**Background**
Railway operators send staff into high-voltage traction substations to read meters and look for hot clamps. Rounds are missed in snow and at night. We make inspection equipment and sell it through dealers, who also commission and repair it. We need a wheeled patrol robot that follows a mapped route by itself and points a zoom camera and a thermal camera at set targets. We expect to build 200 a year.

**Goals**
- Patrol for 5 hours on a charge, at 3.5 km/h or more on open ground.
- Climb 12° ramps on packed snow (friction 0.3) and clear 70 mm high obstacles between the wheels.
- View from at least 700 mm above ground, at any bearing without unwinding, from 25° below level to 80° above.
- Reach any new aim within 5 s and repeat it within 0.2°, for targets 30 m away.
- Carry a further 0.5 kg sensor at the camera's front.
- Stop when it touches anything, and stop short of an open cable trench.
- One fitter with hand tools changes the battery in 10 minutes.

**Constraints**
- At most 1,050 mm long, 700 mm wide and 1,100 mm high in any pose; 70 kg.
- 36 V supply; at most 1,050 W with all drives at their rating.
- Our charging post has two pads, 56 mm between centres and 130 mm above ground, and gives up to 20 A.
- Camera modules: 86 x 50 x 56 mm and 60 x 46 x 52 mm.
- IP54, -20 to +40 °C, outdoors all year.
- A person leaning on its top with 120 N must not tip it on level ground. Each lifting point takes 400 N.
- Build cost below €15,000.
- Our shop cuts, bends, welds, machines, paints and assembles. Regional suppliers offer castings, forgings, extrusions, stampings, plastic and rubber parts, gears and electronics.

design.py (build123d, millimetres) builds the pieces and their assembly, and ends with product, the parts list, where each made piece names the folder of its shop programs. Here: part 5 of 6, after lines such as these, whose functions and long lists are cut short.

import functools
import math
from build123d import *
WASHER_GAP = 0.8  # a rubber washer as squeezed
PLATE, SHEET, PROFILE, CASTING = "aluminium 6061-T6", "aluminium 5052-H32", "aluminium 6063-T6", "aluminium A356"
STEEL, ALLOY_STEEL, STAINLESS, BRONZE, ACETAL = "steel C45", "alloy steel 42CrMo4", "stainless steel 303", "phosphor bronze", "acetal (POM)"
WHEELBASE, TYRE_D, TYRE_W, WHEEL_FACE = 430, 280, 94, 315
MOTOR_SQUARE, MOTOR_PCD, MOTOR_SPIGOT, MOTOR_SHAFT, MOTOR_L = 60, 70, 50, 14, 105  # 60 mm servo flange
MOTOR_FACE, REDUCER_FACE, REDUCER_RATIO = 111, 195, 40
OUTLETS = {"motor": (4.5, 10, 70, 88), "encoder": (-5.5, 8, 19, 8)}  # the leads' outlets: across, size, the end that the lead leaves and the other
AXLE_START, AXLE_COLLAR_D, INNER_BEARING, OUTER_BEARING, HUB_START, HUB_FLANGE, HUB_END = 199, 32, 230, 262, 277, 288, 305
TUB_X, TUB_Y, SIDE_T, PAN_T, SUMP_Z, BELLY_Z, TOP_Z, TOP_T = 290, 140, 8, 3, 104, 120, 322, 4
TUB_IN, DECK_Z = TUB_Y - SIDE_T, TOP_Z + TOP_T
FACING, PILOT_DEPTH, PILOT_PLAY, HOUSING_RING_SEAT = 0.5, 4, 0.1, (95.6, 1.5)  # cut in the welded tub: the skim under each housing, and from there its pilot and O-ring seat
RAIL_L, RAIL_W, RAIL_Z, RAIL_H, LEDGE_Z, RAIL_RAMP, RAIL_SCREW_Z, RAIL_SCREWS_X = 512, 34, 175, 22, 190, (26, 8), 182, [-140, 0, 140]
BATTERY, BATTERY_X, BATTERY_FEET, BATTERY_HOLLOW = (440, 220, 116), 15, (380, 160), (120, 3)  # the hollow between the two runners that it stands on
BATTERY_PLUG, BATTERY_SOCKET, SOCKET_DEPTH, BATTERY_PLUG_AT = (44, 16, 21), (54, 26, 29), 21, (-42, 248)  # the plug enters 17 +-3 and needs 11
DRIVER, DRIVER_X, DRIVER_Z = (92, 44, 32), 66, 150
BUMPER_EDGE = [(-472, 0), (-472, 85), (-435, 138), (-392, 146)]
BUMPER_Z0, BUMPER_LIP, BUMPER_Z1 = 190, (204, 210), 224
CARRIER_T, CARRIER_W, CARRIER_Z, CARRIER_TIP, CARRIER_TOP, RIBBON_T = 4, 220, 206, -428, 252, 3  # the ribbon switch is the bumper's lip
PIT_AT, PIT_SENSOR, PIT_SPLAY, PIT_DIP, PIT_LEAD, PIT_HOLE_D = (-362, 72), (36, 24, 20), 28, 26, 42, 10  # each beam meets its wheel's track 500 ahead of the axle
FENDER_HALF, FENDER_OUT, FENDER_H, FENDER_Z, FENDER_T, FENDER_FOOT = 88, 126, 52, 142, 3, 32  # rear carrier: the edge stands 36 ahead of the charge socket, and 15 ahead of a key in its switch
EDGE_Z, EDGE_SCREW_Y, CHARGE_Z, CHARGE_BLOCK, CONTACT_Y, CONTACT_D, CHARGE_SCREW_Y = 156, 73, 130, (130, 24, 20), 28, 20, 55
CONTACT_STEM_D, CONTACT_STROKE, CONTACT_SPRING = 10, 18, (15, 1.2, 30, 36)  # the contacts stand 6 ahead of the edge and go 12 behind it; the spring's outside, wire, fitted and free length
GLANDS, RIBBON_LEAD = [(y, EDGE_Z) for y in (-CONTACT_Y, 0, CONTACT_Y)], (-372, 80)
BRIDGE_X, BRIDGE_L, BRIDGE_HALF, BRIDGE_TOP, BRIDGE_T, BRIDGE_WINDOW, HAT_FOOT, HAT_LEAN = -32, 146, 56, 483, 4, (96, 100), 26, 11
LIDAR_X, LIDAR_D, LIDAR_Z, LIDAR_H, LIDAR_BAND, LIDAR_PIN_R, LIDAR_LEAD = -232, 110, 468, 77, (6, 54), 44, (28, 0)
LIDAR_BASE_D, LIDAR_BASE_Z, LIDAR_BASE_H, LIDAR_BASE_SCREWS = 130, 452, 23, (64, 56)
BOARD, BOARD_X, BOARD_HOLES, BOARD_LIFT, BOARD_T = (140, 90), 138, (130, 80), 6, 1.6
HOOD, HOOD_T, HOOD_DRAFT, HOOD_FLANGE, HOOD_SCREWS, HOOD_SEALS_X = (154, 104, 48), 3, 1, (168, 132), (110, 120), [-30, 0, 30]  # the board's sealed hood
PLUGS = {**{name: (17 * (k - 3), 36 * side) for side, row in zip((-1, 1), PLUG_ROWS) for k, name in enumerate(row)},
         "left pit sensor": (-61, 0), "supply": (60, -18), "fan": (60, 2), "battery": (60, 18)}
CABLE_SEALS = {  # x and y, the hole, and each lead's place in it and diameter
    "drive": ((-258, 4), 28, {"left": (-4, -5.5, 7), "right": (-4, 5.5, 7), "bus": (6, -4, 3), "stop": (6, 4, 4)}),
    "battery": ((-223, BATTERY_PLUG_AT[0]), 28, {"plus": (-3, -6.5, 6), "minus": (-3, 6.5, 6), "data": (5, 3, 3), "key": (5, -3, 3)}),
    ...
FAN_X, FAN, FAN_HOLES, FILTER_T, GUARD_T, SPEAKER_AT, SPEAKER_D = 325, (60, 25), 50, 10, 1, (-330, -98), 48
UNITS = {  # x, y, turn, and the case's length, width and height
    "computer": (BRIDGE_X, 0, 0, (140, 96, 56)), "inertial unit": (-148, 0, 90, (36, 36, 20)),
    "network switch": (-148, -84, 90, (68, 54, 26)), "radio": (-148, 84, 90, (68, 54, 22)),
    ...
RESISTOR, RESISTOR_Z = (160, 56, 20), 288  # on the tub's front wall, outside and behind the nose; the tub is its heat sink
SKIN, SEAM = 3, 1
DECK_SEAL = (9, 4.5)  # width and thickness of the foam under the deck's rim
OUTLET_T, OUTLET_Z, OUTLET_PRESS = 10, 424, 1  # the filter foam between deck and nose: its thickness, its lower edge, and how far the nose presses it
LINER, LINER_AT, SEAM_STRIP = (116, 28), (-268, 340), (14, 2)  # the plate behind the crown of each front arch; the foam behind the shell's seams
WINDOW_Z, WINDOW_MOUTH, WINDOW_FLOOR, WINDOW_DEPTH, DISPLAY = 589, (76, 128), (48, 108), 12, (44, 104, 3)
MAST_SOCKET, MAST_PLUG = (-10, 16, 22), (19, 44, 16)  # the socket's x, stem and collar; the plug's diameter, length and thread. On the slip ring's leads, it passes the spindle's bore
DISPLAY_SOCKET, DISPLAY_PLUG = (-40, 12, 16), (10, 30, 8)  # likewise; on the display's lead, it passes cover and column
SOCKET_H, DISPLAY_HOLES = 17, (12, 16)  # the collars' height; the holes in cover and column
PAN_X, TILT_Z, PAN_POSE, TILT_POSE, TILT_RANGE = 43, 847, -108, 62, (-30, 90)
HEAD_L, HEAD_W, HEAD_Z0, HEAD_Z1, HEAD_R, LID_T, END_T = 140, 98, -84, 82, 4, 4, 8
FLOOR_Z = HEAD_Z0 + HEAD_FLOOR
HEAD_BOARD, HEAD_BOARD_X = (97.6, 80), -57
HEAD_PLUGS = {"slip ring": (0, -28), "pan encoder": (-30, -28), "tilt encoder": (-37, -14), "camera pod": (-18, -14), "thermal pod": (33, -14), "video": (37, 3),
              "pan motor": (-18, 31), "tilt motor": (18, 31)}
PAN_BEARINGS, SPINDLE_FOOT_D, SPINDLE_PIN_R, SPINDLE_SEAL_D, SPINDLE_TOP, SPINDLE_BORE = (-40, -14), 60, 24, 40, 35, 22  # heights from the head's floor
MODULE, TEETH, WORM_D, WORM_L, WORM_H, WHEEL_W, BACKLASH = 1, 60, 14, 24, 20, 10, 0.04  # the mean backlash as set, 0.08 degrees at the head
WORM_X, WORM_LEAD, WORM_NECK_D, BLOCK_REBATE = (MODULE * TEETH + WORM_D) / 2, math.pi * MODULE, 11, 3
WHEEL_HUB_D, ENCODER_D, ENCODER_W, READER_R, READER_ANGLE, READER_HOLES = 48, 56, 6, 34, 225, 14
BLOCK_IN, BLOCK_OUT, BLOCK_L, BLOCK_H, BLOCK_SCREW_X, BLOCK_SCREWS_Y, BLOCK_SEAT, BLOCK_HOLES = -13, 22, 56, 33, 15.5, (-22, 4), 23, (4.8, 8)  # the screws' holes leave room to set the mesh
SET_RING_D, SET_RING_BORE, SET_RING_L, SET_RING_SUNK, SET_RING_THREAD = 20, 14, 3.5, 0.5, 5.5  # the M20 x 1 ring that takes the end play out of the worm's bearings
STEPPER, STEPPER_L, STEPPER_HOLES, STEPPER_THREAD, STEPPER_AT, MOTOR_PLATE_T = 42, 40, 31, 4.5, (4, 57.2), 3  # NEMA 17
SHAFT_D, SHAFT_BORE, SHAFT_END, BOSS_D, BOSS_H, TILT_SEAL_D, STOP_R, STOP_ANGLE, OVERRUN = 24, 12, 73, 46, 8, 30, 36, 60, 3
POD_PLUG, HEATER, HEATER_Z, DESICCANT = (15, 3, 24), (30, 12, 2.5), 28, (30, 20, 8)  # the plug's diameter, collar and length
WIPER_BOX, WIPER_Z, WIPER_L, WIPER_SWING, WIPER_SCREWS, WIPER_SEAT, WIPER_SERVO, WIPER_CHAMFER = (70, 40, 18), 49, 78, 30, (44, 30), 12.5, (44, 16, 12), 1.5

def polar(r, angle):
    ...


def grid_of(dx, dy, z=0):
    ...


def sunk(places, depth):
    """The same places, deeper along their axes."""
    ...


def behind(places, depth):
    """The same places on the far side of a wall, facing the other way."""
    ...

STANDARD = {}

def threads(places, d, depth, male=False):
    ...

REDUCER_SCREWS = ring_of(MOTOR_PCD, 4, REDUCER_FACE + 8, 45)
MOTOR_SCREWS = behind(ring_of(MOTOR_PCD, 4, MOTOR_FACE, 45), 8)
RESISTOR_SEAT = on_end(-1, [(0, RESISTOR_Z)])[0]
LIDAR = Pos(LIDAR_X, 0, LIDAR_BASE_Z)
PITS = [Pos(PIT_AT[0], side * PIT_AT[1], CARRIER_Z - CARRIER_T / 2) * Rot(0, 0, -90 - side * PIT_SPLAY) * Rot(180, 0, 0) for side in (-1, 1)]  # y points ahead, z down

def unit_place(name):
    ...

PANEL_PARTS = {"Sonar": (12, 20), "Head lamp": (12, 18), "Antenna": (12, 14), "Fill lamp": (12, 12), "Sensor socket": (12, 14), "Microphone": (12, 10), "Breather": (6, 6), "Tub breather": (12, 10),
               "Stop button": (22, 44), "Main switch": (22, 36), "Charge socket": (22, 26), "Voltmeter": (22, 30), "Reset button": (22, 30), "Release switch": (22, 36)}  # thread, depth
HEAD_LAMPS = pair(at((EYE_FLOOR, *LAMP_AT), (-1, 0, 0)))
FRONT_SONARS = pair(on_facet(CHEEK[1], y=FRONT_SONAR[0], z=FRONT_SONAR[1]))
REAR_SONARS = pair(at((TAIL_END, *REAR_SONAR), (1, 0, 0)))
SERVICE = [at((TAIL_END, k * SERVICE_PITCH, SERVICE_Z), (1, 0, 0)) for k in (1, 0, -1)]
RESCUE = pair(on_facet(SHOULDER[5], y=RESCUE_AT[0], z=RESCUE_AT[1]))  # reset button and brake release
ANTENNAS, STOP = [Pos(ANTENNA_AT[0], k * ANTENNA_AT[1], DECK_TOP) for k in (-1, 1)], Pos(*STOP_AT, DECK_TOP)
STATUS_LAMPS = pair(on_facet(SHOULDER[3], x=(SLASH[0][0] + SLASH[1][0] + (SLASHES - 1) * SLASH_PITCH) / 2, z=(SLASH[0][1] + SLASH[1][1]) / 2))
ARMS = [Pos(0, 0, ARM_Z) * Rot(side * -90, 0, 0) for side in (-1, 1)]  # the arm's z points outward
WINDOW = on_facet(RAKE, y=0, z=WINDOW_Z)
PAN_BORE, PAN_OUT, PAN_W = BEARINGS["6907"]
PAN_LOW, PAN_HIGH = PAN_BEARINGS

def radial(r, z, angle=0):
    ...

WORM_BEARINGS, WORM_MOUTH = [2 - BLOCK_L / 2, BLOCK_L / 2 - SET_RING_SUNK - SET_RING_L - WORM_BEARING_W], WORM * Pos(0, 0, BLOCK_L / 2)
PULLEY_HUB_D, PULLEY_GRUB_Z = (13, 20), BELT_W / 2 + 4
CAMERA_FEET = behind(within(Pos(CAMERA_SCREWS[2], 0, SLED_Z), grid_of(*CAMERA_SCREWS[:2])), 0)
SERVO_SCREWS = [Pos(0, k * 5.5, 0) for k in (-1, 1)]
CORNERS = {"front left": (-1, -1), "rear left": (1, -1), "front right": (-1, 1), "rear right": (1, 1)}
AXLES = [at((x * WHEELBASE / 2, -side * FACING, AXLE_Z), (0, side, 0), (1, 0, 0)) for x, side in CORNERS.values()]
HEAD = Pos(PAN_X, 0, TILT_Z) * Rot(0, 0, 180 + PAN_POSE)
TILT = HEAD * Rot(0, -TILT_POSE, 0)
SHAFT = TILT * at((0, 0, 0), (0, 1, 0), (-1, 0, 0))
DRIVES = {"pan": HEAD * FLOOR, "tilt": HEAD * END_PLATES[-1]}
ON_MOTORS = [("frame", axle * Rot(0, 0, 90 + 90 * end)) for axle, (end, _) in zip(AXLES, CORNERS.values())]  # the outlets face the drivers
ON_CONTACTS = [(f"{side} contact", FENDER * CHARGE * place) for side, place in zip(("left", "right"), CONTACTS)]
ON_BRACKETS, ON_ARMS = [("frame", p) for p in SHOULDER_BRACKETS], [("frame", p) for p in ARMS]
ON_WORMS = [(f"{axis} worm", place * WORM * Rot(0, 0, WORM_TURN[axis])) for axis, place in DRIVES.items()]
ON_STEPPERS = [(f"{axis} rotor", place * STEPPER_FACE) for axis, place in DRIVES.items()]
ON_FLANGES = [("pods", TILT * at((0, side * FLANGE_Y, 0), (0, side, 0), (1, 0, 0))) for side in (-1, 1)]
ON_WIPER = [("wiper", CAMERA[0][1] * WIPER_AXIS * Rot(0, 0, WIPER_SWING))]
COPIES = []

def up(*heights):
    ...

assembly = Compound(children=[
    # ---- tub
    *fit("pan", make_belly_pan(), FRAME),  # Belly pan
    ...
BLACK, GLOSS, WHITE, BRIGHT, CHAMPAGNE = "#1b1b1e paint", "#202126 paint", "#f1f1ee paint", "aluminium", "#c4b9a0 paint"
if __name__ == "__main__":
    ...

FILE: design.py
    MADE = [
        (SHEET, BLACK, ["Belly pan", "Left side plate", "Right side plate", "Top plate", "Hatch", "Belly cover", "Bumper carrier", "Rear carrier", "Pedestal door", "Arch liner"]),
        (SHEET, BRIGHT, ["Battery tray", "Battery keeper", "Bridge", "Lidar stand", "Shoulder bracket", "Chin bracket", "Brow bracket", "Deck bracket", "Column", "Column foot", "Column cap", "Column tie",
                         "Slip ring fork", "Camera sled", "Tray buffer", "Panel stay", "Tail stay"]),
        (SHEET, CHAMPAGNE, ["Nose arm"]),
        (PLATE, BLACK, ["Neck", "Pod flange", "Wiper arm"]),
        (PLATE, BRIGHT, ["Bead ring", "Housing spacer", "Neck spacer", "Deck post", "Lidar base", "Worm block", "Motor plate", "Tray stop"]),
        (PLATE, WHITE, ["Drive end plate", "Idle end plate", "Head lid", "Camera front", "Thermal front"]),
        (PLATE, CHAMPAGNE, ["Wiper housing"]), (PLATE, "#2b4a63 paint", ["Camera back"]), (PLATE, "#4f9fd0 paint", ["Thermal back"]),
        (PROFILE, CHAMPAGNE, ["Head body"]), (PROFILE, WHITE, ["Camera pod", "Thermal pod"]),
        (CASTING, BLACK, ["Axle housing", "Rim"]),
        (ALLOY_STEEL, "steel", ["Axle", "Worm"]), (STEEL, "zinc steel", ["Hub", "Axle spacer"]), (STEEL, BLACK, ["End washer"]),
        (STAINLESS, "stainless steel", ["Spindle", "Spindle spacer", "Tilt shaft", "Pan wheel", "Tilt wheel", "Eccentric bush", "Set ring"]), ("stainless steel 304", "stainless steel", ["Handle", "Contact spring", "Wiper spine"]),
        ("stainless spring steel 301", "stainless steel", ["Wiper leaf"]), ("copper", "nickel", ["Charge contact"]), ("PC-ABS V0", "dark grey plastic", ["Board hood"]),
        (ACETAL, "black plastic", ["Rail", "Charge block"]), ("rubber EPDM", "black rubber", ["Stop pad"]),
        ("foam", "black rubber", ["Hatch gasket", "Belly gasket", "Lid gasket", "Hood gasket", "Foot gasket", "Lidar collar", "Bay skirt"]),  # closed-cell EPDM
        ("foam", "#3a3c3e rubber", ["Bumper"]),  # polyurethane
        ("ASA", GLOSS, ["Nose", "Tail", "Left panel", "Right panel"]), ("ASA", "#1493d6 paint", ["Deck"]), ("ASA", BLACK, ["Pedestal cover"]),
        ("FR4", "green", ["Controller board", "Head board"])]
    SERVO = "brushless servo motor 36 V 200 W, 0.64 N m, 3000 rpm, 60 flange, with brake and safety-rated 2500-line encoder"
    REDUCER = "planetary reducer 60 flange, two stages, 40:1, 40 N m"
    POTTED = "IP67 in front and behind, with a potted lead"
    STEPPER_NAME, WIPER_NAME = "stepper motor NEMA 17, 40 long, 1.5 A, 0.42 N m", "waterproof geared servo 12 V 2 W, 0.2 N m, with position sensor"
    SLIP_RING, LIDAR_NAME = "capsule slip ring 22 mm, 18 ways, 2 A, with two Ethernet channels", "lidar, 16 beams, 100 m, 12 V 9 W"
    STRIPS = [f"{side} {end} strip" for side in ("Left", "Right") for end in ("nose", "tail")]
    BOUGHT = {  # what it is, finish, grams
        "Tyre": ("airless rubber tyre 280 x 94, foam core", "black rubber", 1450), "Hub key": ("parallel key DIN 6885 A 6x6x20", "steel", 5),
        "Wheel motor": (SERVO, "black paint", 950), "Wheel rotor": (SERVO, "steel", 250),
        "Reducer": (REDUCER, "aluminium", 650), "Reducer sun": (REDUCER, "steel", 100), "Reducer carrier": (REDUCER, "steel", 350),
        "Wheel driver": ("servo driver 24-60 V, 10 A, 25 A peak, CAN, with safe torque off, safe direction inputs for both ways and safely limited speed, and a brake output with its own 24 V supply and release input", "dark grey paint", 220),
        "Battery": ("lithium iron phosphate battery 36 V 50 Ah with protection board, thermistor, heating film, enable input and blind-mating plug", "#27508f plastic", 15000),
        "Battery socket": ("blind-mating drawer socket, two poles of 60 A and six signal poles, floats 2 sideways, fully mated from 11 to 21 deep", "black plastic", 45),
        "Computer": ("passively cooled computer 12 V 25 W, IP65", "dark grey paint", 900), "Inertial unit": ("inertial sensor 5 V 0.5 W, IP67", "#c0281e paint", 50),
        "Network switch": ("Ethernet switch, 5 ports, 12 V 2 W, IP67", "dark grey paint", 120), "Radio": ("wireless bridge 802.11n, 12 V 4 W, IP65", "aluminium", 110),
        "Converter 24": ("potted isolated DC converter 36 V to 24 V 8 A, input up to 75 V, IP67", "aluminium", 220), "Converter 12": ("potted isolated DC converter 36 V to 12 V 10 A, input up to 75 V, IP67", "aluminium", 220),
        "Safety relay": ("configurable safety relay 24 V 3 W, IP65, four two-channel inputs, monitored reset, instant and delayed outputs of 4 A, two direction outputs and three state outputs", "yellow plastic", 180),
        "Main relay": ("sealed DC power relay 60 V 60 A, coil 36 V 2 W with diode", "black plastic", 80),
        "Inlet fuse box": ("sealed fuse box 58 V on a 60 A through bar, ways of 20 A, 20 A and 1 A", "black plastic", 45), "Head fuse box": ("sealed fuse box 32 V, two separate quick fuses of 2 A", "black plastic", 30),
        "Brake chopper": ("potted brake chopper, switches at 48 V, 20 A, with two diode-coupled inputs and a fault contact, IP67", "aluminium", 60),
        "Brake resistor": ("aluminium-clad braking resistor 3.3 ohm, 200 W on a heat sink, with thermal switch, IP65", "aluminium", 280),
        "Contactor": ("sealed DC contactor, four poles of 25 A and a mirror contact, coil 24 V 3 W with diode", "black plastic", 260),
        "Precharge unit": ("potted precharge module 60 V, 47 ohm, with a 24 V relay and two outputs", "black plastic", 45), "Distributor": ("sealed fused distributor 12 V, three ways of 2 A", "black plastic", 35),
        "Fuse": ("bolt-in fuse 40 A 58 V in its sealed holder", "black plastic", 50), "Fuse block": ("six-way fuse block 58 V with minus bar, IP66", "black plastic", 90),
        "Charge diode": ("potted diode module 100 V 40 A", "black plastic", 35), "Loudspeaker": ("waterproof loudspeaker 8 ohm 3 W", "black plastic", 60),
        "Fan": ("fan 60 mm 12 V 2 W, IP55", "black plastic", 55), "Fan guard": ("finger guard 60", "chrome", 8), "Fan filter": ("fan filter 60 with a water-repellent mat, IP54", "black plastic", 10),
        "Pit sensor": ("laser range sensor 12 V 0.5 W, 2 m, IP67, beam 26 degrees below its base", "black plastic", 25),
        "Ribbon switch": ("ribbon switch 6 x 3, 300 long, 24 V", "#3a3c3e rubber", 8), "Contact edge": ("safety contact edge on a rail with two lugs, 256 long, 24 V, switches within 4, overtravel 10", "black rubber", 140),
        "Deck seal": (f"self-adhesive closed-cell EPDM strip 8 x {DECK_SEAL[1]}", "black rubber", 10), "Outlet filter": (f"self-adhesive water-repellent filter foam {OUTLET_T} thick, IP54, cut to fit", "black rubber", 3),
        **dict.fromkeys(STRIPS, (f"self-adhesive closed-cell EPDM strip {SEAM_STRIP[0]} x {SEAM_STRIP[1]}", "black rubber", 1)),
        "Mast socket": ("sealed, shielded M16 socket, 19 poles, 3 A", "nickel", 25), "Mast plug": ("sealed, shielded M16 plug, 19 poles, 3 A, supplied on the slip ring's leads", "nickel", 30),
        "Display socket": ("sealed M8 socket, 3 poles, in an M12 body", "nickel", 12), "Display plug": ("M8 plug, 3 poles, moulded on the display's lead", "black plastic", 6),
        "Lidar": (LIDAR_NAME, "#9a9aa0 paint", 800), "Lidar window": (LIDAR_NAME, "#0d2b5c plastic", 50),
        "Sonar": ("ultrasonic sensor M12, 12 V 0.3 W, IP67", "black plastic", 15), "Head lamp": ("LED lamp M12, 12 V 1 W, IP67", "white plastic", 12),
        "Status lamp": ("LED light panel 12 V 1 W", "white plastic", 25), "Antenna": ("puck antenna 2.4 and 5 GHz, M12 stud", "white plastic", 35),
        "Stop button": (f"emergency stop switch 22 mm, two break contacts, {POTTED}", "#c0121e plastic", 55), "Main switch": (f"key switch 22 mm, two poles, 48 V 5 A, {POTTED}", "stainless steel", 60),
        "Charge socket": (f"charging socket 22 mm with cap, 20 A, two pilot contacts that the plug opens, {POTTED}", "black plastic", 35), "Voltmeter": (f"panel voltmeter 22 mm, 60 V, {POTTED}", "black plastic", 20),
        "Reset button": (f"push button 22 mm, one make contact, 24 V, {POTTED}", "#27508f plastic", 30), "Release switch": (f"key switch 22 mm, two poles, 24 V 5 A, {POTTED}", "stainless steel", 60),
        "Display": ("status display behind dark glass, 12 V 1 W", "#07070c plastic", 35),
        "Lock nut": ("bearing lock nut KM7 M35x1.5", "steel", 60), "Slip ring": (SLIP_RING, "black plastic", 25), "Slip ring rotor": (SLIP_RING, "black plastic", 10),
        "Stepper": (STEPPER_NAME, "black paint", 230), "Stepper rotor": (STEPPER_NAME, "steel", 60),
        "Motor pulley": ("toothed pulley GT2, 20 teeth, bore 5", "aluminium", 5), "Worm pulley": ("toothed pulley GT2, 40 teeth, bore 8", "aluminium", 14),
        "Belt": ("toothed belt GT2 136 x 6", "black rubber", 2),
        "Gear rim": ("throated worm wheel, module 1, 60 teeth, right hand, bored 48", "bronze", 95), "Tilt key": ("parallel key DIN 6885-3 A 6x4x20", "steel", 4),
        "Tolerance ring": ("tolerance ring 48 x 7, stainless, slips at 18 N m", "stainless steel", 3),
        "Head o ring": ("O-ring 176 x 1.5, EPDM 50 Shore A", "black rubber", 1), "Pod o ring": ("O-ring 96 x 1.5, EPDM 50 Shore A", "black rubber", 1),
        "Breather": ("screw-in pressure equalising plug M6 with PTFE membrane and its own sealing ring, IP67", "grey plastic", 1),
        "Tub breather": ("pressure equalising plug M12x1.5 with PTFE membrane and its own sealing ring, IP67, 2 l/min at 7 kPa", "grey plastic", 3),
        "Pod socket": ("M12 socket, 17 poles, with flying leads", "nickel", 8), "Pod plug": ("M12 plug, 17 poles", "nickel", 10),
        "Sensor socket": ("sealed M8 socket, 4 poles, in an M12 body, with screw cap", "nickel", 15),
        "Window heater": ("self-limiting PTC heater 12 V 4 W, 40 deg C", "aluminium", 3), "Desiccant": ("self-adhesive silica gel pack 3 g", "white plastic", 3),
        "Encoder ring": ("magnet ring 48 x 56, 14 bit absolute", "dark grey plastic", 15), "Encoder head": ("magnetic encoder read head 5 V, SSI", "black plastic", 4),
        "Zoom camera": ("zoom camera block 1080p 30x, 12 V 5 W", "dark grey paint", 300), "Thermal camera": ("thermal camera 640 x 512, 12 V 3 W", "dark grey paint", 250),
        "Glass window": ("glass window 50 x 3", "clear", 15), "Germanium window": ("germanium window 50 x 3, hard coated", "#2a2a35 clear", 31),
        "Fill lamp": ("LED spot lamp M12, 12 V 2 W", "black paint", 15), "Microphone": ("outdoor microphone 12 V 0.2 W, M12 stud", "#4b6570 paint", 15),
        "Wiper servo": (WIPER_NAME, "black plastic", 18), "Wiper shaft": (WIPER_NAME, "steel", 3), "Wiper blade": ("wiper rubber 48 long", "black rubber", 1)}
    THREADS = {
        "Reducer": threads(sunk(REDUCER_SCREWS, 8), 5, 8) + threads(sunk(MOTOR_SCREWS, 8), 5, 12),
        "Battery": threads(behind(grid_of(*BATTERY_FEET), 0), 6, 12), "Lidar": threads([Rot(180, 0, 0)], 6, 12),
        "Lock nut": threads(up(8), PAN_BORE, 8), "Stepper": threads(grid_of(STEPPER_HOLES, STEPPER_HOLES), 3, STEPPER_THREAD),
        "Motor pulley": threads([radial(PULLEY_HUB_D[0] / 2, PULLEY_GRUB_Z)], 3, 4), "Worm pulley": threads([radial(PULLEY_HUB_D[1] / 2, PULLEY_GRUB_Z)], 3, 6),
        "Zoom camera": threads(CAMERA_FEET, 3, 6), "Thermal camera": threads(CAMERA_FEET, 3, 6), "Wiper servo": threads(sunk(SERVO_SCREWS, 3), 2, 5),
        **{f"{name} socket": threads(up(0), stem, 16, True) + threads(up(SOCKET_H + 8), d, 8, True) for name, stem, d in [("Mast", MAST_SOCKET[1], MAST_PLUG[2]), ("Display", DISPLAY_SOCKET[1], DISPLAY_PLUG[2])]},
        "Mast plug": threads([Rot(180, 0, 0)], MAST_PLUG[2], 8), "Display plug": threads([Rot(180, 0, 0)], DISPLAY_PLUG[2], 8),
        "Worm block": threads([WORM_MOUTH], SET_RING_D, SET_RING_THREAD), "Set ring": threads(up(SET_RING_L), SET_RING_D, SET_RING_L, True),
        "Pod socket": threads(up(POD_PLUG[1] + 8), 12, 8, True), "Pod plug": threads([Rot(180, 0, 0)], 12, 8),
        **{name: threads(up(0), d, depth, True) for name, (d, depth) in PANEL_PARTS.items()}}
    pieces = {**{name: {"folder": name.lower().replace(" ", "_"), "material": material, "finish": finish} for material, finish, family in MADE for name in family},
              **{name: {"bought": what, "finish": finish, "grams": grams} for name, (what, finish, grams) in BOUGHT.items()}, **STANDARD}
    for name, listed in THREADS.items():
        pieces[name]["threads"] = listed
    for name, material in {"Tyre": "rubber NR", "Belt": "rubber CR", "Wiper blade": "rubber EPDM", "Glass window": "glass", "Gear rim": BRONZE, "Tolerance ring": "stainless spring steel 301",
                           **dict.fromkeys(["Deck seal", "Outlet filter", *STRIPS], "foam"), "Head o ring": "rubber EPDM", "Pod o ring": "rubber EPDM"}.items():
        pieces[name]["material"] = material
    for name in ("Wiper leaf", "Tolerance ring"):
        pieces[name]["flexible"] = True

    # ============================================================ joins
    def chosen(roles, k=None):
        return [c for role in roles.split(", ") for c in COPIES if c["role"] == role and k in (None, c["unit"])]

    def names(roles, k=None):
        return [c["name"] for c in chosen(roles, k)]

    def joined(how, roles, onto, units=(None,)):
        """Each copy of roles is joined to the copy of onto that has the same body."""
        return [[c["name"], host["name"], how] for k in units for c in chosen(roles, k) for host in chosen(onto, k) if host["body"] == c["body"]]

    # Screws, set screws and the lock nut are set in threadlocker, which also seals the threads that go through a wall.
    # Those of hatch, tray stop, belly cover and the plastic covers have a nylon patch instead
    FOUR, TWO = range(4), range(2)
    joins = [
        *joined("weld", "sides", "pan"), *joined("weld", "foot, cap, tie", "column"),  # TIG fillets
        *(j for nuts, sheet in [("pan nuts", "pan"), ("tray nuts", "tray"), ("standoffs, top nuts", "top"), ("bridge nuts", "bridge"), ("chin nuts", "chin bracket"), ("brow nuts", "brow bracket"),
                                ("deck nuts", "deck bracket"), ("tie nuts", "tie"), ("lidar pins", "lidar base"), ("foot pins", "foot"), ("cap pin", "cap")] for j in joined("press", nuts, sheet)),
        *joined("press", "cover inserts", "cover"),  # melted in
        *joined("glue", "top", "pan, sides"), *joined("glue", "front carrier, rear carrier, resistor", "pan"),  # screwed down on a bead of sealant
        *joined("press", "bracket nuts", "brackets", range(len(ON_BRACKETS))), *joined("press", "arm nuts", "arms", TWO),
        *joined("press", "inner bearing, outer bearing", "axle", FOUR), *joined("press", "axle seal", "housing", FOUR),
        *joined("snap", "axle clip", "housing", FOUR), *joined("snap", "neck clip", "neck"),  # set into their grooves with pliers
        *joined("press", "hub pin", "hub", FOUR), *joined("press", "tyre", "rim", FOUR),  # the rim's seat is knurled, and drawn plain
        *joined("press", "grommets", "top"), *joined("press", "pit grommets", "front carrier"), *joined("press", "foot sleeves", "foot gasket"), *joined("press", "hood seals", "hood"), *joined("press", "wiper grommet", "camera pod"),
        *joined("glue", "bumper", "front carrier"), *joined("glue", "ribbon", "bumper"), *joined("glue", "display", "cover"), *joined("glue", "deck seal, outlet, collar", "deck"), *joined("glue", "tail stay", "tail"),
        *([part, panel, "glue"] for role in ("status lamps", "stays", "liners") for part, panel in zip(names(role), names("left panel, right panel"))),
        *joined("glue", "skirt", "top"), *joined("glue", "nose strips", "nose"), *joined("glue", "tail strips", "tail"), *joined("glue", "dog pad", "dog"),
        *([*names("eccentric", k), names("block pins", k)[1], "glue"] for k in TWO),  # threadlocker, once the mesh is set
        *joined("clamp", "spindle", "cap"), *joined("press", "high bearing, low bearing", "neck"), *joined("press", "neck seal", "neck"),
        *joined("press", "clutch", "wheels, gear rim"), *joined("glue", "encoder ring", "wheels"), *joined("press", "far bearing, near bearing", "worm", TWO),
        *joined("press", "block pins", "body", [0]), *([pin, *names("drive end"), "press"] for pin in names("block pins", 1)),
        *(j for k, end in enumerate(["drive end", "idle end"]) for j in
          [[names("tilt bearing", k)[0], *names(end), "press"], [*names("tilt seal", k), *names(end), "press"]]),
        *joined("press", "stop pin", "flange", [0]), *joined("glue", "thermal pane", "thermal front"), *joined("glue", "camera pane", "camera front"), *joined("glue", "blade, leaf", "spine"),
        *joined("glue", "pod sockets", "shaft"), *joined("glue", "lid desiccant", "lid"),
        *([*names(role, k), *names(f"{kind} {end}"), "glue"] for k, kind in enumerate(["thermal", "camera"]) for role, end in [("heaters", "front"), ("desiccant", "back")])]

    # ============================================================ order of assembly
    def way_of(place, way=(0, 0, 1)):
        return [round(v, 6) for v in (place * Pos(*way)).position - place.position]

    def first(roles, k=None):
        return [{"put": names(roles, k)}]

    def put(roles, travel=30, k=None, way=(0, 0, 1)):
        """Steps that bring copies in along one of their own axes; those that come from the same side go in together."""
        steps = {}
        for c in chosen(roles, k):
            steps.setdefault(tuple(way_of(c["place"], way)), []).append(c["name"])
        return [{"put": copies, "from": list(side), "travel": travel} for side, copies in steps.items()]

    def group(name, steps, side=None, travel=None, path=None):
        return [{"group": name, "steps": steps}, {"put": [f"@{name}"], **({"path": path} if path else {"from": side, "travel": travel})}]

    def with_nuts(sheet, nuts, k=None, side=(0, 0, 1), travel=170):
        return group(names(sheet, k)[0], first(sheet, k) + put(nuts, 6, k), list(side), travel)

    def inward(role):
        """A left and a right copy, each brought from the middle."""
        return [{"put": [copy], "from": [0, -side, 0], "travel": 20} for side, copy in zip((-1, 1), names(role))]

    BELOW, ABOVE = (0, 0, -1), [0, 0, 1]

    def wheel_drive(k):
        out, back = way_of(AXLES[k]), way_of(AXLES[k], BELOW)
        gearmotor = first("reducer, carrier, sun", k) + put("motor, rotor", 35, k, BELOW) + put("motor screws", 100, k)
        return group(f"drive {k + 1}", [
            *first("housing", k), *put("inner bearing", 60, k), *put("axle", 170, k, BELOW), *put("axle spacer", 65, k), *put("housing spacer", 65, k), *put("outer bearing", 45, k),
            *put("axle clip", 30, k), *put("axle seal", 30, k), *group(f"gearmotor {k + 1}", gearmotor, back, 100), *put("reducer seals", 110, k), *put("reducer screws", 110, k),
            *put("key", 10, k, (1, 0, 0)), *put("hub", 35, k), *put("hub pin", 12, k), *put("end washer", 10, k), *put("end screw", 25, k), *put("housing ring", 140, k, BELOW)], out, 145) + put("housing screws", 30, k)

    def wheel(k):
        return group(f"wheel {k + 1}", first("rim", k) + put("tyre", 100, k) + put("bead ring", 10, k) + put("lug screws", 15, k), way_of(AXLES[k]), 100) + put("wheel screws", 30, k)

    def worm_drive(k, *leave):
        axis, place = list(DRIVES.items())[k]
        along = way_of(place, (0, 1, 0))
        worm = first("block", k) + group(f"{axis} worm shaft", first("worm", k) + put("far bearing", 10, k, BELOW) + put("near bearing", 35, k), along, 60) + put("set ring", 30, k)
        motor = first("stepper, stepper rotor", k) + put("motor plate", 25, k) + put("stepper screws", 12, k)
        return [*group(f"{axis} worm", worm, path=[way_of(place, move) for move in [(3.5, 0, 2.8), *leave]]), *put("block pins", 45, k), *put("eccentric", 40, k), *put("block screws", 40, k),
                *group(f"{axis} motor", motor, along, 65), *put("plate screws", 12, k),
                *group(f"{axis} worm pulley", first("worm pulley", k) + put("worm grub", 8, k), along, 25),
                *group(f"{axis} motor pulley", first("motor pulley", k) + put("motor grub", 8, k), along, 25),
                {"put": names("belt", k), "in_place": "wound"}]  # laid round the pulleys with the motor low in its slots

    def worm_wheel(k):
        return [{"put": [names("wheels")[k]]}, *put("clutch", 30, k, BELOW), *put("gear rim", 30, k, BELOW), *put("encoder ring", 20, k, BELOW)]

    def pod(k, kind):
        """The pod goes on with its back open, and is plugged in through it."""
        ahead = way_of(TILT, (1, 0, 0))
        front = [*first(f"{kind} front"), *put("front ring", 5, k, BELOW), *put(f"{kind} pane", 10), *put("heaters", 10, k), *(put("lamp washers", 5) + put("fill lamps, sensor socket", 15) if k else []), *put("sled", 20, k, (-1, 0, 0)), *put("sled screws", 12, k),
                 *put(f"{kind} camera", 70), *put("camera screws", 10, k)]
        back = first(f"{kind} back") + put("back ring", 5, k, BELOW) + put("desiccant", 10, k) + ([] if k else put("microphone washer", 5) + put("microphone", 15) + put("microphone nut", 10))
        servo = [*first("wiper housing"), {"put": names("servo, servo shaft"), "path": [way_of(TILT, (-13, 0, 0)), way_of(TILT, (0, 0, -25))]}, *put("servo screws", 10)]
        arm = first("wiper arm") + put("leaf", 8) + put("leaf screws", 8) + put("spine", 8, way=BELOW) + put("blade", 8, way=BELOW)
        wiper = [*group("wiper", servo, way_of(TILT), 20), *put("wiper screws", 25), *group("wiper arm", arm, ahead, 20), *put("wiper grub", 8)]
        steps = [*first(f"{kind} pod"), *put("flange ring", 10, k, BELOW), *put("flange", 15, k, BELOW), *put("flange screws", 15, k), *(put("wiper grommet", 10) if k else put("stop pin", 12, way=BELOW)),
                 *put("pod breather", 10, k), *group(f"{kind} front", front, ahead, 120), *put("front screws", 20, k), *(wiper if k else [])]
        return [*put("shaft ring", 20, k), *group(f"{kind} pod", steps, way_of(ON_FLANGES[k][1]), 30), *put("flange grub", 45, k), {"put": names("pod plugs", k), "path": [way_of(ON_FLANGES[k][1], (0, 0, 12)), way_of(TILT, (-110, 0, 0))]},
                *group(f"{kind} back", back, way_of(TILT, (-1, 0, 0)), 20), *put("back screws", 15, k)]

    LEFTWARD = way_of(HEAD, (0, 1, 0))
    neck = [*first("neck"), *put("high bearing", 55, way=BELOW), *put("neck spacer", 45, way=BELOW), *put("spindle spacer", 45, way=BELOW), *put("low bearing", 30, way=BELOW),
            *put("neck clip", 20, way=BELOW), *put("neck seal", 12), *put("spindle", 95, way=BELOW)]
    tilt_shaft = [*first("shaft"), *put("tilt key", 10, way=(1, 0, 0)), *group("tilt wheel", worm_wheel(1), way_of(SHAFT, BELOW), 65), *put("tilt grub", 12), *put("tilt shim", 40, 0, BELOW), *put("pod sockets", 15)]
    tilt_drive = [*first("drive end"), *put("end ring", 12, 0), *put("tilt seal", 20, 0, BELOW), *put("tilt bearing", 15, 0), *put("reader", 20, 1), *put("reader screws", 20, 1),
                  *group("tilt shaft", tilt_shaft, LEFTWARD, 50), *worm_drive(1, (0, 0, 140))]
    # The slip ring goes into the spindle plug first, and the plug hangs under the head until it is mated in the column.
    # The board slides in with its leads plugged, before the idle end plate shuts the head.
    head = [*first("body"), *put("neck ring", 10, way=BELOW), *group("neck", neck, list(BELOW), 50), *put("neck screws", 60), *put("reader", 30, 0), *put("reader screws", 20, 0),
            *put("pan shim", 45), *group("pan wheel", worm_wheel(0) + put("pan grub", 10), ABOVE, 170), *put("lock nut", 140), *put("slip ring", 170),
            *put("slip ring screws", 20), *put("fork", 20), *put("fork screws", 20), *worm_drive(0, (0, 0, 25), (0, 100, 0)),
            *put("head breather", 10), *group("tilt drive", tilt_drive, way_of(HEAD, (0, -1, 0)), 140), *put("end screws", 20, 0), *put("head board", 100, way=(1, 0, 0)),
            *put("tilt shim", 50, 1, BELOW), *group("idle end", first("idle end") + put("end ring", 12, 1) + put("tilt seal", 20, 1, BELOW) + put("tilt bearing", 15, 1), LEFTWARD, 50), *put("end screws", 20, 1),
            *put("lid gasket", 5), *put("lid stops", 5), *group("lid", first("lid") + put("lid desiccant", 10), ABOVE, 15), *put("lid screws", 15), *pod(0, "thermal"), *pod(1, "camera")]
    front_bumper = [*first("front carrier"), *put("pit grommets", 10), *put("pit sensors", 20), *put("pit screws", 25), *put("bumper", 60, way=(-1, 0, 0)), *put("ribbon", 10, way=(-1, 0, 0))]
    rear_bumper = [*first("rear carrier"), *put("edge nuts", 6), *put("charge block", 30, way=BELOW), *put("charge screws", 20), *put("contact springs", 10), *put("contacts", 70),
                   *put("contact washers", 15), *put("contact nuts", 15)]
    column = [*first("foot"), *put("column", 10, way=(0, 1, 0)), *put("cap", 10), *with_nuts("tie", "tie nuts", side=(1, 0, 0), travel=10), *put("foot pins", 25, way=BELOW), *put("cap pin", 20)]
    order = [
        *first("pan"), *put("sides", 20), *put("pan nuts", 8), *put("glands", 15), *put("gland nuts", 12), *put("handles", 20), *put("handle seals", 5), *put("handle screws", 25),
        *put("drivers", 20), *put("driver screws", 40), *put("rails", 20, way=BELOW), *put("rail screws", 45),
        *group("buffer", first("buffer") + put("socket", 10) + put("socket screws", 25), ABOVE, 130), *put("buffer screws", 40), *put("keepers", 20, way=BELOW), *put("keeper screws", 40),
        *(step for k in FOUR for step in wheel_drive(k)),
        *put("resistor", 20), *put("resistor screws", 25), *group("front bumper", front_bumper, [-1, 0, 0], 30), *put("front carrier screws", 20),
        *(step for k in TWO for step in with_nuts("arms", "arm nuts", k, way_of(ARMS[k]), 20)), *put("arm screws", 15),
        *group("top plate", [*first("top"), *put("standoffs", 12, way=BELOW), *put("top nuts", 6), *put("grommets", 10), *put("tub breather", 15), *put("tub breather nut", 10),
                             *put("posts", 10), *put("post seals", 5), *put("post screws", 15)], ABOVE, 20), *put("top screws", 15),
        *put("units, board, filter", 70), *put("fan", 40), *put("guard", 40), *put("unit screws, board screws, fan screws", 70),
        *put("hood gasket", 15), *put("hood stops", 10), *group("hood", first("hood") + put("hood seals", 10), ABOVE, 70), *put("hood screws", 60),
        *group("bridge", first("bridge") + put("bridge nuts", 6) + put("mast socket, display socket", 20) + put("mast nut, display nut", 15), ABOVE, 170), *put("bridge screws", 20),
        *group("lidar", [*first("stand"), *put("lidar grommet", 10), *put("lidar base", 10), *put("lidar base screws", 15), *put("lidar pins", 20), *put("lidar ring", 10), *put("lidar", 15), *put("lidar screw", 30)], ABOVE, 30), *put("stand screws", 20),
        *(step for k in range(len(ON_BRACKETS)) for step in with_nuts("brackets", "bracket nuts", k, travel=20)),
        *with_nuts("chin bracket", "chin nuts", travel=90), *with_nuts("brow bracket", "brow nuts", travel=20), *with_nuts("deck bracket", "deck nuts", travel=20), *put("bracket screws", 15),
        *({"put": [half], "from": [0, side, 0], "travel": 60} for side, half in zip((-1, 1), names("skirt"))),
        *group("battery", first("tray") + put("tray nuts", 6) + put("battery", 80) + put("battery screws", 15), [1, 0, 0], 660),
        *group("tray stop", first("dog") + put("dog pad", 10), list(BELOW), 75), *put("dog screws", 75),
        *put("hatch gasket", 10), *put("hatch stops", 10), *put("hatch", 10), *put("hatch seals", 5), *put("hatch screws", 18),
        *put("belly gasket", 10), *put("belly stops", 10), *put("belly cover", 10), *put("belly seals", 5), *put("belly screws", 15),
        *group("deck", first("deck") + put("deck seal, collar", 10, way=BELOW) + put("outlet", 25, way=BELOW) + put("deck part washers", 5) + put("deck parts", 50) + put("deck part nuts", 45), ABOVE, 130), *put("deck washers", 5), *put("deck screws", 15),
        *put("foot sleeves", 10), *put("foot gasket", 30), *group("column", column, ABOVE, 35), *put("foot seals", 5), *put("foot screws", 30),
        *group("cover", first("cover") + put("cover inserts", 12) + put("display", 20), path=[[-4, 0, 0], [0, 0, 230]]), *put("cover screws", 20),
        *group("head", head, ABOVE, 45), *put("clamp screw", 40), *({"put": names(plug), "path": [[0, 0, 40], [150, 0, 0]]} for plug in ("display plug", "mast plug")),
        *put("door", 60, way=(1, 0, 0)), *put("door screws", 25),
        *group("nose", first("nose") + put("nose washers", 5) + put("nose parts", 25) + put("nose part nuts", 20) + inward("nose strips"), [-1, 0, 0], 140),
        *group("tail", first("tail") + put("tail washers", 5) + put("tail parts", 40) + put("tail part nuts", 40) + put("tail stay", 10, way=(-1, 0, 0)) + inward("tail strips"), [1, 0, 0], 70),
        *(step for k, side in enumerate(["left", "right"]) for step in group(f"{side} panel", first(f"{side} panel") + put("status lamps, liners", 10, k) + put("stays", 10, k, (-1, 0, 0)), [0, 2 * k - 1, 0], 30)),
        *put("shell washers", 5), *put("shell screws", 15), *put("stay screws", 15), *group("rear bumper", rear_bumper, [1, 0, 0], 30), *put("rear carrier screws", 20), *put("edge", 10), *put("edge screws", 30),
        *(step for k in FOUR for step in wheel(k))]

    # ============================================================ joints and drives
    def hinge(name, on, moves, place, z=0, **more):
        return {"name": name, "type": "hinge", "on": on, "moves": moves, "at": [*(place * Pos(0, 0, z)).position], "axis": way_of(place), **more}

    bodies = {"frame": []}
    for c in COPIES:
        bodies.setdefault(c["body"], []).append(c["name"])
    joints = [
        *(hinge(f"{corner} wheel", "frame", f"{corner} wheel", axle, OUTER_BEARING) for corner, axle in zip(CORNERS, AXLES)),
        *(hinge(f"{corner} rotor", "frame", f"{corner} rotor", axle, MOTOR_FACE - 10) for corner, axle in zip(CORNERS, AXLES)),
        hinge("pan", "frame", "head", DRIVES["pan"], PAN_HIGH),
        hinge("tilt", "head", "pods", TILT * Rot(90, 0, 0), range=[angle - TILT_POSE for angle in TILT_RANGE]),
        *(hinge(body, "head", body, place) for body, place in ON_WORMS + ON_STEPPERS),
        hinge("wiper", "pods", "wiper", ON_WIPER[0][1], range=[-2 * WIPER_SWING, 0]),
        *({**hinge(body, "frame", body, place, -CHARGE_BLOCK[2] / 2), "type": "slide", "range": [-CONTACT_STROKE, 0]} for body, place in ON_CONTACTS)]
    stops = [{"joint": body, "at": end, "between": [*names(role, k), *names("charge block")]}
             for k, (body, _) in enumerate(ON_CONTACTS) for role, end in [("contacts", -CONTACT_STROKE), ("contact washers", 0)]]
    springs = [{"copy": copy, "from": ["frame", [*place.position]], "to": [body, [*(place * Pos(0, 0, CONTACT_SPRING[2])).position]]} for copy, (body, place) in zip(names("contact springs"), ON_CONTACTS)]
    couples = [
        *({"follows": f"{corner} rotor", "drive": f"{corner} wheel", "ratio": REDUCER_RATIO, "between": names("sun, carrier", k), "unit": True} for k, corner in enumerate(CORNERS)),
        *({"follows": f"{axis} worm", "drive": axis, "ratio": TEETH, "between": names("worm, gear rim", k)} for k, axis in enumerate(DRIVES)),
        *({"follows": f"{axis} rotor", "drive": f"{axis} worm", "between": names("motor pulley, worm pulley", k), "belt": names("belt", k)[0]} for k, axis in enumerate(DRIVES))]
    drives = [
        # 0.64 N m x 40 x 0.9; the driver limits the peak to twice that
        *({"joint": f"{corner} wheel", "by": names("motor, rotor", k), "rated": 23, "peak": 45, "speed": 450, "brake": True} for k, corner in enumerate(CORNERS)),
        # 0.13 N m at speed x 120 x 0.4; the worms are greased for life, and lock themselves. The head stops when an encoder falls behind its motor.
        # The tolerance rings slip at 18 N m, so a shove on a pod does not reach the teeth, and a pod can be pushed off a finger; the encoders sit behind them, and keep the presets.
        *({"joint": axis, "by": names("stepper, stepper rotor", k), "rated": 6, "peak": 12, "speed": speed} for k, (axis, speed) in enumerate(zip(DRIVES, (60, 30)))),
        {"joint": "wiper", "by": names("servo, servo shaft"), "rated": 0.2, "peak": 0.4, "speed": 180}]

    # ============================================================ cables
    # Rails   36 V, 40 A   battery > socket > main fuse > bar of the inlet fuse box > main relay > fuse block, on 6 mm2. Fused ways: 2 x 25 A to the contactor, 2 A to the
    #                      precharge unit, 7.5 A and 5 A to the converters, and 1 A to the voltmeter.
    #         charge, 20 A dock or socket > own diode > own 20 A fuse > the bar, on the pack's side of the main relay. Neither the pack nor the other inlet makes an inlet live.
    #                      Below 0 deg C the charger first feeds the pack's heating film.
    #         key, 1 A     the bar > key switch > a link in the pack's plug > coil of the main relay. With the key off or the pack drawn, every load is dead, on a charger too.
    #                      The key's second pole works the pack's enable input; the pack takes charge without it.
    #         36 V, 25 A   contactor > the two wheel drivers of each side (12 A each at the peak torque, 6.5 A at the rated one), on 2 x 2.5 mm2. The precharge unit fills their
    #                      capacitors for 1 s before the contactor closes.
    #         48 V, 15 A   both sides' drivers > brake chopper > brake resistor, on 1.5 mm2. The chopper hangs behind the contactor and feeds itself, so it works when a full or
    #                      frozen pack refuses charge. It takes 700 W at the peak and 200 W for good: a stop from full speed returns 320 W at first, a 15 degree descent at 0.5 m/s 73 W.
    #         24 V, 8 A    converter 24 > safety relay. From there, standing: 2 A fuse in the head fuse box > mast plug > slip ring > head board, which makes 12 V for cameras,
    #                      lamps and heaters. Instant output: second 2 A fuse > the same way to the stepper drivers and the wiper's own regulator. Each rail draws about 1 A;
    #                      each rail and each return has two ways of the ring (4 A) and two poles of the plug. Delayed outputs, 2 A: contactor coil, safe torque off and brakes.
    #         12 V, 10 A   converter 12 > controller board, computer (which feeds inertial unit and loudspeaker) and distributor > lidar, radio and network switch.
    # Wheels  each motor and its brake: own driver, motor cable; each encoder: the same driver, encoder cable; the drivers: controller board, drive bus (CAN), and safety relay,
    #         stop lead. Bus and stop lead run on from driver to driver in one cable.
    # Head    pan and tilt steppers: the two drivers on the head board; both encoders: head board; wiper, fill lamps, heaters, microphone, cameras and sensor socket: head board, pod plugs.
    #         The extra sensor's data goes on over the head bus.
    # Video   each camera's two Ethernet pairs: pod plug, head board, slip ring, mast plug, network switch. The microphone feeds the thermal camera's sound input.
    # Stop    stop button, ribbon switch, contact edge and the charge socket's pilot: an input each of the safety relay. Pan, tilt and wiper lose their supply at once. The wheel
    #         drivers brake for 0.3 s at most; then their torque is off, the brakes lose their supply and close, and the contactor drops. Its mirror contact must come back before
    #         the next start. The chopper's fault contact, which the resistor's thermal switch also opens, lies in the pilot's loop. Nothing drives with a charger plugged in.
    # Bump    no switch is ever muted. The ribbon opens the relay's forward output and the edge its reverse output; the stop lead takes them to the safe direction inputs of all
    #         four drivers, which watch their own encoders. Torque comes back only away from the pressed switch, at 0.1 m/s; a wheel that turns toward it, as in a turn on the
    #         spot, trips them. That way stays shut until the switch has been free for 2 s. Ribbon, edge and stop each have a state line to the controller board.
    # Restart the stop button, the pilot, a tripped driver and both switches at once need the reset button. The release key opens the brakes with the torque off, to push the
    #         robot; with a flat pack, a charger in the socket feeds it while the main key is on.
    # Speed   1.1 m/s only where the lidar sees 2 m of free way; 0.5 m/s before a mapped ramp and down it; 0.1 m/s within 0.5 m of anything that lidar or sonars see, and in reverse. It then stops in 7 mm.
    # Others  four sonars, two pit sensors, battery data: inputs of the controller board; head lamps, status lamps, display and fan: its outputs.
    cables, RED, DATA, POWER = [], "red rubber", "grey rubber", "#e2701c rubber"

    def cable(d, corners, finish="black rubber", body="frame", then=None):
        """A cable along its corners, each rounded to 3.5 diameters. then: the body, and the corner from which it carries the cable."""
        corners = [c.position if isinstance(c, Location) else Vector(c) for c in corners]
        ways = [(b - a).normalized() for a, b in zip(corners, corners[1:])]
        through = [(0, corners[0], ways[0])]
        for k, (before, after) in enumerate(zip(ways, ways[1:]), 1):
            reach = 3.5 * d * math.tan(math.radians(before.get_angle(after)) / 2)
            through += [(k, corners[k] - before * reach, before), (k, corners[k] + after * reach, after)]
        through.append((len(ways), corners[-1], ways[-1]))
        cables.append({"d": d, "finish": finish, "through": [[then[0] if then and k >= then[1] else body, [*point], [*way]] for k, point, way in through]})

    def port(name, end, across=0):
        length, _, height = UNITS[name][3]
        return (unit_place(name) * Pos(end * (length / 2 - 8), across, height)).position

    def loom(start, z, *via, end):
        """Up or down from a point to the height z, along the (x, y) of via, and on to another point."""
        start, end = Vector(start), Vector(end)
        return [start, *((x, y, z) for x, y in [(start.X, start.Y), *via, (end.X, end.Y)]), end]

    def stub(place, name, length):
        """Straight out of the back of a panel part."""
        return [(place * Pos(0, 0, -PANEL_PARTS[name][1] - s)).position for s in (0, length)]

    def driver(x, side, z):
        return Vector(x, side * (TUB_IN - DRIVER[2]), DRIVER_Z + z)

    def onward(corners, z, *via, end):
        return [*corners[:-1], *loom(corners[-1], z, *via, end=end)]

    def lead(seal, name, z):
        """A lead's diameter, and its point at a height over or under its hole in a cable seal."""
        (x, y), _, leads = CABLE_SEALS[seal]
        return leads[name][2], Vector(x + leads[name][0], y + leads[name][1], z)

    def hood_holes():
        """Each seal of the hood takes the leads of the six sockets that are nearest, in the order in which they lie round it."""
        row, (_, _, holes) = sorted(PLUGS, key=PLUGS.get), CABLE_SEALS["board"]
        return {name: (BOARD_X + x + holes[n][0], holes[n][1]) for k, x in enumerate(HOOD_SEALS_X)
                for n, name in enumerate(sorted(row[6 * k:6 * k + 6], key=lambda name: math.atan2(PLUGS[name][1], PLUGS[name][0] - x)))}

    def board_lead(name, corners, z, *via, finish=DATA):
        """From the far end's corners over the bay, down through the hood and into its socket."""
        socket_at = Vector(BOARD_X, 0, DECK_Z + BOARD_LIFT + BOARD_T) + Vector(PLUGS[name])
        cable(3, [*onward(corners, z, *via, end=(*hood_holes()[name], DECK_Z + 38)), socket_at + (0, 0, 16), socket_at], finish)

    def sealed(places, name, length):
        return [stub(place, name, length) for place in sunk(places, -WASHER_GAP)]

    INNER, OUTER, BAY_Z = DRIVER_X - DRIVER[0] / 2 + 8, DRIVER_X + DRIVER[0] / 2 - 8, RAIL_Z + 5
    SOCKET_TOP, SIDE_LANE, OUTER_LANE, MINUS = BATTERY_PLUG_AT[1] + BATTERY_SOCKET[1] / 2, 136, 149, "black rubber"

    # ---- supply
    plus, minus, data, key = (lead("battery", name, SOCKET_TOP)[1] for name in ("plus", "minus", "data", "key"))
    key_switch, voltmeter, charge_socket = (sealed(SERVICE, name, length)[k] for k, (name, length) in enumerate([("Main switch", 24), ("Voltmeter", 45), ("Charge socket", 40)]))
    cable(6, loom(plus, 380, (-298, plus.Y), (-298, UNITS["fuse"][1]), end=port("fuse", -1)), RED)
    cable(6, loom(port("fuse", 1), 380, (-170, -SIDE_LANE), (-55, -SIDE_LANE), end=port("inlet fuses", -1, -3)), RED)
    cable(6, loom(port("inlet fuses", 1, -5), 380, (60, -OUTER_LANE), end=port("main relay", -1, -3)), RED)
    cable(6, loom(port("main relay", 1, -6), 398, end=port("fuse block", -1, -6)), RED)
    cable(3, onward([p + (0, 4, 0) for p in key_switch], 440, (300, -70), (60, -100), end=port("inlet fuses", -1, 6)), RED)
    cable(3, onward([p - (0, 4, 0) for p in key_switch], 430, (318, -70), end=port("main relay", -1, 4)), RED)
    cable(3, loom(port("main relay", 1, 6), 372, end=port("fuse block", -1, -11)), MINUS)
    cable(6, loom(minus, 388, (-308, minus.Y), (-308, -SIDE_LANE), (280, -SIDE_LANE), end=port("fuse block", -1, -15)), MINUS)
    cable(3, onward(key_switch, 444, (300, key.Y), end=key), DATA)
    board_lead("battery", [data], 440, (150, data.Y))

    for side, z in [(-1, 434), (1, 426)]:
        cable(7, loom(port("fuse block", 1, 11 - 4 * side), z, (222 + 4 * side, -56), end=port("contactor", 1, side * 9)), POWER)
    cable(5, loom(port("fuse block", -1, 15), 384, end=port("converter 12", 1)))
    cable(5, loom(port("fuse block", -1, 6), 396, (240, -85), end=port("converter 24", 1)))
    cable(2, onward(voltmeter, 388, end=port("fuse block", 1, -18)))
    cable(4, onward([p + (0, 3, 0) for p in charge_socket], 412, (285, -16), end=port("socket diode", 1)), RED)
    cable(4, onward([p - (0, 3, 0) for p in charge_socket], 408, end=port("fuse block", -1, 0)), MINUS)
    cable(4, loom(port("socket diode", -1), 368, (215, -66), (140, -122), end=port("inlet fuses", 1, 1)), RED)
    cable(4, loom(port("dock diode", -1), 378, (224, -10), (224, -58), (140, -116), end=port("inlet fuses", 1, 6)), RED)
    dock_leads = [("minus", 420, [(322, 96)], port("fuse block", 1, -14), MINUS), ("edge", 412, [(258, 100)], port("safety relay", 1, 2), "black rubber"),
                  ("plus", 400, [(262, 70)], port("dock diode", 1), RED)]
    for (y, z), body, (name, over, via, end, finish) in zip(GLANDS, ("left contact", "frame", "right contact"), dock_leads):
        face, side, (d, point) = TUB_X + FENDER_OUT, math.copysign(1, y), lead("dock", name, z)
        slack = [(face - 32, y + 3 * side, CHARGE_Z), (face - 32, 74 * side, CHARGE_Z), (face - 54, 74 * side, z), (face - 54, y, z)]  # the loop follows the contact's stroke
        cable(d, [*(slack if y else [(face, y, z)]), (TUB_X - 29 + y / 5, y, z), *loom(point, over, *via, end=end)], finish, body, ("frame", 2))

    # ---- wheel drives
    for side, name in [(-1, "left"), (1, "right")]:
        d, point = lead("drive", name, BAY_Z)
        down = [point, (-130, point.Y, BAY_Z), (-INNER, side * 45, DRIVER_Z + 12), driver(-INNER, side, 12)]
        cable(d, [*loom(port("contactor", -1, side * 9), 412, (60, 24 * side), (-200, 24 * side), end=down[0]), *down[1:]], POWER)
        for d, z, finish in [(7, 0, POWER), (4, -12, DATA)]:
            cable(d, [driver(-INNER, side, z), driver(-INNER, side, z) - (0, side * 30, 0), driver(INNER, side, z) - (0, side * 30, 0), driver(INNER, side, z)], finish)
    for _, motor in ON_MOTORS:
        for (across, size, mouth, root), d, finish in zip(OUTLETS.values(), (6, 4), (POWER, DATA)):
            x, turn, reach = (MOTOR_SQUARE + size) / 2, mouth + math.copysign(4 * d, mouth - root), WHEELBASE / 2 - OUTER
            cable(d, [motor * Pos(*point) for point in [(x, across, mouth), (x, across, turn), (reach, across, turn), (reach, across, TUB_IN + FACING - DRIVER[2])]], finish)
    cable(4, [driver(INNER, -1, 12), driver(INNER, 1, 12)], DATA)
    bus, stop = ([point, (-130, point.Y, BAY_Z + 3), (-INNER - 3, 30 * side, DRIVER_Z - 17), driver(-INNER - 3, side, -17)]
                 for side, (_, point) in [(-1, lead("drive", "bus", BAY_Z + 3)), (1, lead("drive", "stop", BAY_Z + 3))])
    board_lead("drive bus", bus[::-1], 420, (-200, -12), (60, -12))
    cable(4, onward(stop[::-1], 420, (-200, 36), (50, 36), end=port("safety relay", -1, -3)))
    cable(5, loom(port("contactor", -1), 398, (215, 128), end=port("chopper", -1, -4)), POWER)
    d, point = lead("nose", "resistor", RESISTOR_Z)
    resistor = (RESISTOR_SEAT * Pos(8 - RESISTOR[0] / 2, 0, RESISTOR[2])).position
    cable(d, onward([resistor, point], 388, (-290, OUTER_LANE), (240, OUTER_LANE + 9), end=port("chopper", 1, 6)), POWER)

    # ---- stop circuit
    cable(5, loom(port("converter 24", -1), 426, end=port("safety relay", -1, -16)))
    cable(4, loom(port("safety relay", 1, -16), 404, end=port("contactor", -1, -16)))
    board_lead("safety relay", [port("safety relay", 1, -10)], 399)
    cable(4, onward(sealed([STOP], "Stop button", 0)[0][:1], 422, (240, 70), end=port("safety relay", 1, -4)))
    for k, (place, name) in enumerate(zip(RESCUE, ("Reset button", "Release switch"))):
        cable(3, onward(sealed([place], name, 20)[0], 450 + 4 * k, (300, 54 + 8 * k), end=port("safety relay", 1, 7 + 5 * k)))
    cable(3, onward([p + (0, 0, 5) for p in charge_socket], 438, (300, 66), (240, 84), end=port("safety relay", -1, 17)))
    cable(3, loom(port("chopper", -1, 3), 408, (215, 142), end=port("safety relay", -1, 5)))
    cable(3, loom(port("fuse block", 1, -10), 396, end=port("precharge unit", -1)), RED)
    cable(3, loom(port("precharge unit", 1, 4), 392, (230, 100), end=port("contactor", -1, 17)), RED)
    cable(3, loom(port("precharge unit", 1, -4), 406, (230, 104), end=port("safety relay", 1, 17)))

    # ---- nose: all of its leads come up through one cable seal
    def up_the_nose(k, start):
        return [*start, lead("nose", k, Vector(start[-1]).Z)[1]], 400 + 3.5 * k, (-250, 82), (48, 82)

    ribbon = [(x, RIBBON_LEAD[1], z) for x, z in [(BUMPER_EDGE[0][0] + RIBBON_T, sum(BUMPER_LIP) / 2), (RIBBON_LEAD[0] - 8, sum(BUMPER_LIP) / 2), (RIBBON_LEAD[0] - 8, 256)]]
    cable(3, onward(*up_the_nose(0, ribbon), end=port("safety relay", -1, 12)))
    pits = [[(place * Pos(0, -y, z)).position for y, z in [(PIT_SENSOR[1] / 2, 12), (PIT_LEAD, 12), (PIT_LEAD, -58)]] for place in PITS]
    nose_leads = {f"{front}{side} {name}": start for front, name, starts in [("", "pit sensor", pits), ("front ", "sonar", sealed(FRONT_SONARS, "Sonar", 31)), ("", "lamp", sealed(HEAD_LAMPS, "Head lamp", 24))]
                  for side, start in zip(("left", "right"), starts)}
    for k, (name, start) in enumerate(nose_leads.items(), 1):
        board_lead(name, *up_the_nose(k, start), finish="black rubber")

    # ---- tail, flanks and fan
    for side, name, sonar, lamp, antenna in zip((-1, 1), ("left", "right"), sealed(REAR_SONARS, "Sonar", 15), behind(STATUS_LAMPS, SKIN), sealed(ANTENNAS, "Antenna", 0)):
        board_lead(f"rear {name} sonar", sonar, 403, (240, side * 58), finish="black rubber")
        lamp_lead = [(lamp * Pos(0, 0, z)).position for z in (6, 26)]
        board_lead(f"{name} status lamp", [*lamp_lead, (20, side * 130, lamp_lead[1].Z)], 446, finish="black rubber")
        cable(3, onward(antenna[:1], 459 + 2 * side, (215, side * 70), (60, 70 + 3 * side + 14), end=port("radio", 1, 8 * side)))
    board_lead("fan", [Vector(FAN_X - FAN[0] / 2 + 1, 16, DECK_Z + FILTER_T + FAN[1])], 392, finish=RED)

    # ---- computer and its network
    board_lead("supply", [port("converter 12", -1, 10)], 392, finish="black rubber")
    cable(4, loom(port("converter 12", -1), 402, (60, -45), end=port("computer", 1, -14)))
    cable(4, loom(port("converter 12", -1, -10), 418, (198, -30), (198, SIDE_LANE), (-180, SIDE_LANE), end=port("distributor", 1, 6)))
    cable(3, loom(port("distributor", 1, -6), 372, end=port("radio", 1, 16)))
    cable(3, loom(port("distributor", 1), 380, (-172, 108), (-172, -20), end=port("network switch", 1, 18)))
    board_lead("computer", [port("computer", 1, 2)], 396)
    cable(3, loom(port("inertial unit", -1), 396, end=port("computer", -1)), DATA)
    cable(5, loom(port("computer", -1, -15), 404, (-140, -15), end=port("network switch", 1, -10)), DATA)
    cable(5, loom(port("network switch", 1, 2), 376, end=port("radio", -1, 2)), DATA)
    lidar = LIDAR.position + (*LIDAR_LEAD, LIDAR_Z - LIDAR_BASE_Z)
    cable(5, loom(lidar - (0, 2, 0), 428, (-165, -25), end=port("network switch", -1, 12)), DATA)
    cable(3, loom(lidar + (0, 3, 0), 432, (-165, 20), (-165, 118), end=port("distributor", -1)))
    cable(2, loom((*SPEAKER_AT, DECK_Z + 24), 396, (-170, -75), (-125, 10), end=port("computer", -1, 12)))

    # ---- to the two sockets on the bridge, and from their plugs up the column to the slip ring and the display
    RING_UNDERSIDE, MAST_LOW, MAST_HIGH = TILT_Z + FLOOR_Z + SPINDLE_TOP - 32, BRIDGE_TOP - 16, BRIDGE_TOP + SOCKET_H + MAST_PLUG[1]
    supply, head_bus, video = (Vector(MAST_SOCKET[0], 0, MAST_LOW) + polar(4, angle) for angle in (90, 0, 270))
    display = Vector(DISPLAY_SOCKET[0], 0, MAST_LOW)
    cable(5, loom(port("safety relay", -1, -10), 428, end=port("head fuses", 1)))
    cable(5, loom(port("head fuses", -1), 434, end=supply))
    cable(5, loom(port("network switch", 1, 10), 434, (-135, -5), end=video), DATA)
    board_lead("head bus", [head_bus], 446)
    board_lead("display", [display], 450, (0, 14))
    for d, start, finish in [(5, supply, "black rubber"), (3, head_bus, DATA), (5, video, DATA)]:
        x, y = PAN_X + start.X - MAST_SOCKET[0], start.Y
        cable(d, [(start.X, y, MAST_HIGH), (start.X, y, 590), (x, y, 688), (x, y, RING_UNDERSIDE)], finish)
    window = [(WINDOW * Pos(0, 0, -WINDOW_DEPTH - s)).position for s in (12, 0)]
    cable(3, [(display.X, 0, BRIDGE_TOP + SOCKET_H + DISPLAY_PLUG[1]), (display.X, 0, window[0].Z), *window], DATA)

    # ---- in the head
    def in_head(points, frame=HEAD):
        return [frame * Pos(*point) for point in points]

    def head_plug(name, out):
        """The last two corners of a lead that ends on the head board."""
        return [(HEAD_BOARD_X + BOARD_T + s, *HEAD_PLUGS[name]) for s in (out, 0)]

    RING_TOP, PAN_MOTOR_Z = FLOOR_Z + SPINDLE_TOP + 10, FLOOR_Z + STEPPER_AT[1]
    MOTOR_X, MOTOR_BACK = WORM_X + STEPPER_AT[0], BLOCK_L / 2 - STEPPER_L
    reader_x, reader_y = polar(READER_R + 3, READER_ANGLE)
    for name, y, via in [("slip ring", -1.5, (-22, -1.5)), ("video", 1.5, (-22, 22))]:
        cable(3, in_head([(0, y, RING_TOP), (0, y, RING_TOP + 13), (*via, RING_TOP + 13), *head_plug(name, 12)]), DATA, "head")
    cable(2.5, in_head([(MOTOR_X, -6, PAN_MOTOR_Z + STEPPER / 2), (MOTOR_X, -6, 16), (-22, -6, 16), *head_plug("pan motor", 16)]), body="head")
    cable(2.5, in_head([(MOTOR_BACK, 10, MOTOR_X), (MOTOR_BACK - 12, 10, MOTOR_X), *head_plug("tilt motor", 16)]), body="head")
    cable(2, in_head([(reader_x, reader_y, FLOOR_Z + 4), (reader_x, reader_y, -44), *head_plug("pan encoder", 14)]), DATA, "head")
    cable(2, in_head([(reader_y, 4 - HEAD_W / 2, reader_x), (reader_y, HEAD_PLUGS["tilt encoder"][0], reader_x), *head_plug("tilt encoder", 14)]), DATA, "head")

    # ---- through the tilt shaft to its sockets, and from the plugs in the pods
    SOCKET_Y, PLUG_Y = SHAFT_END - 12, SHAFT_END + POD_PLUG[1] + POD_PLUG[2]
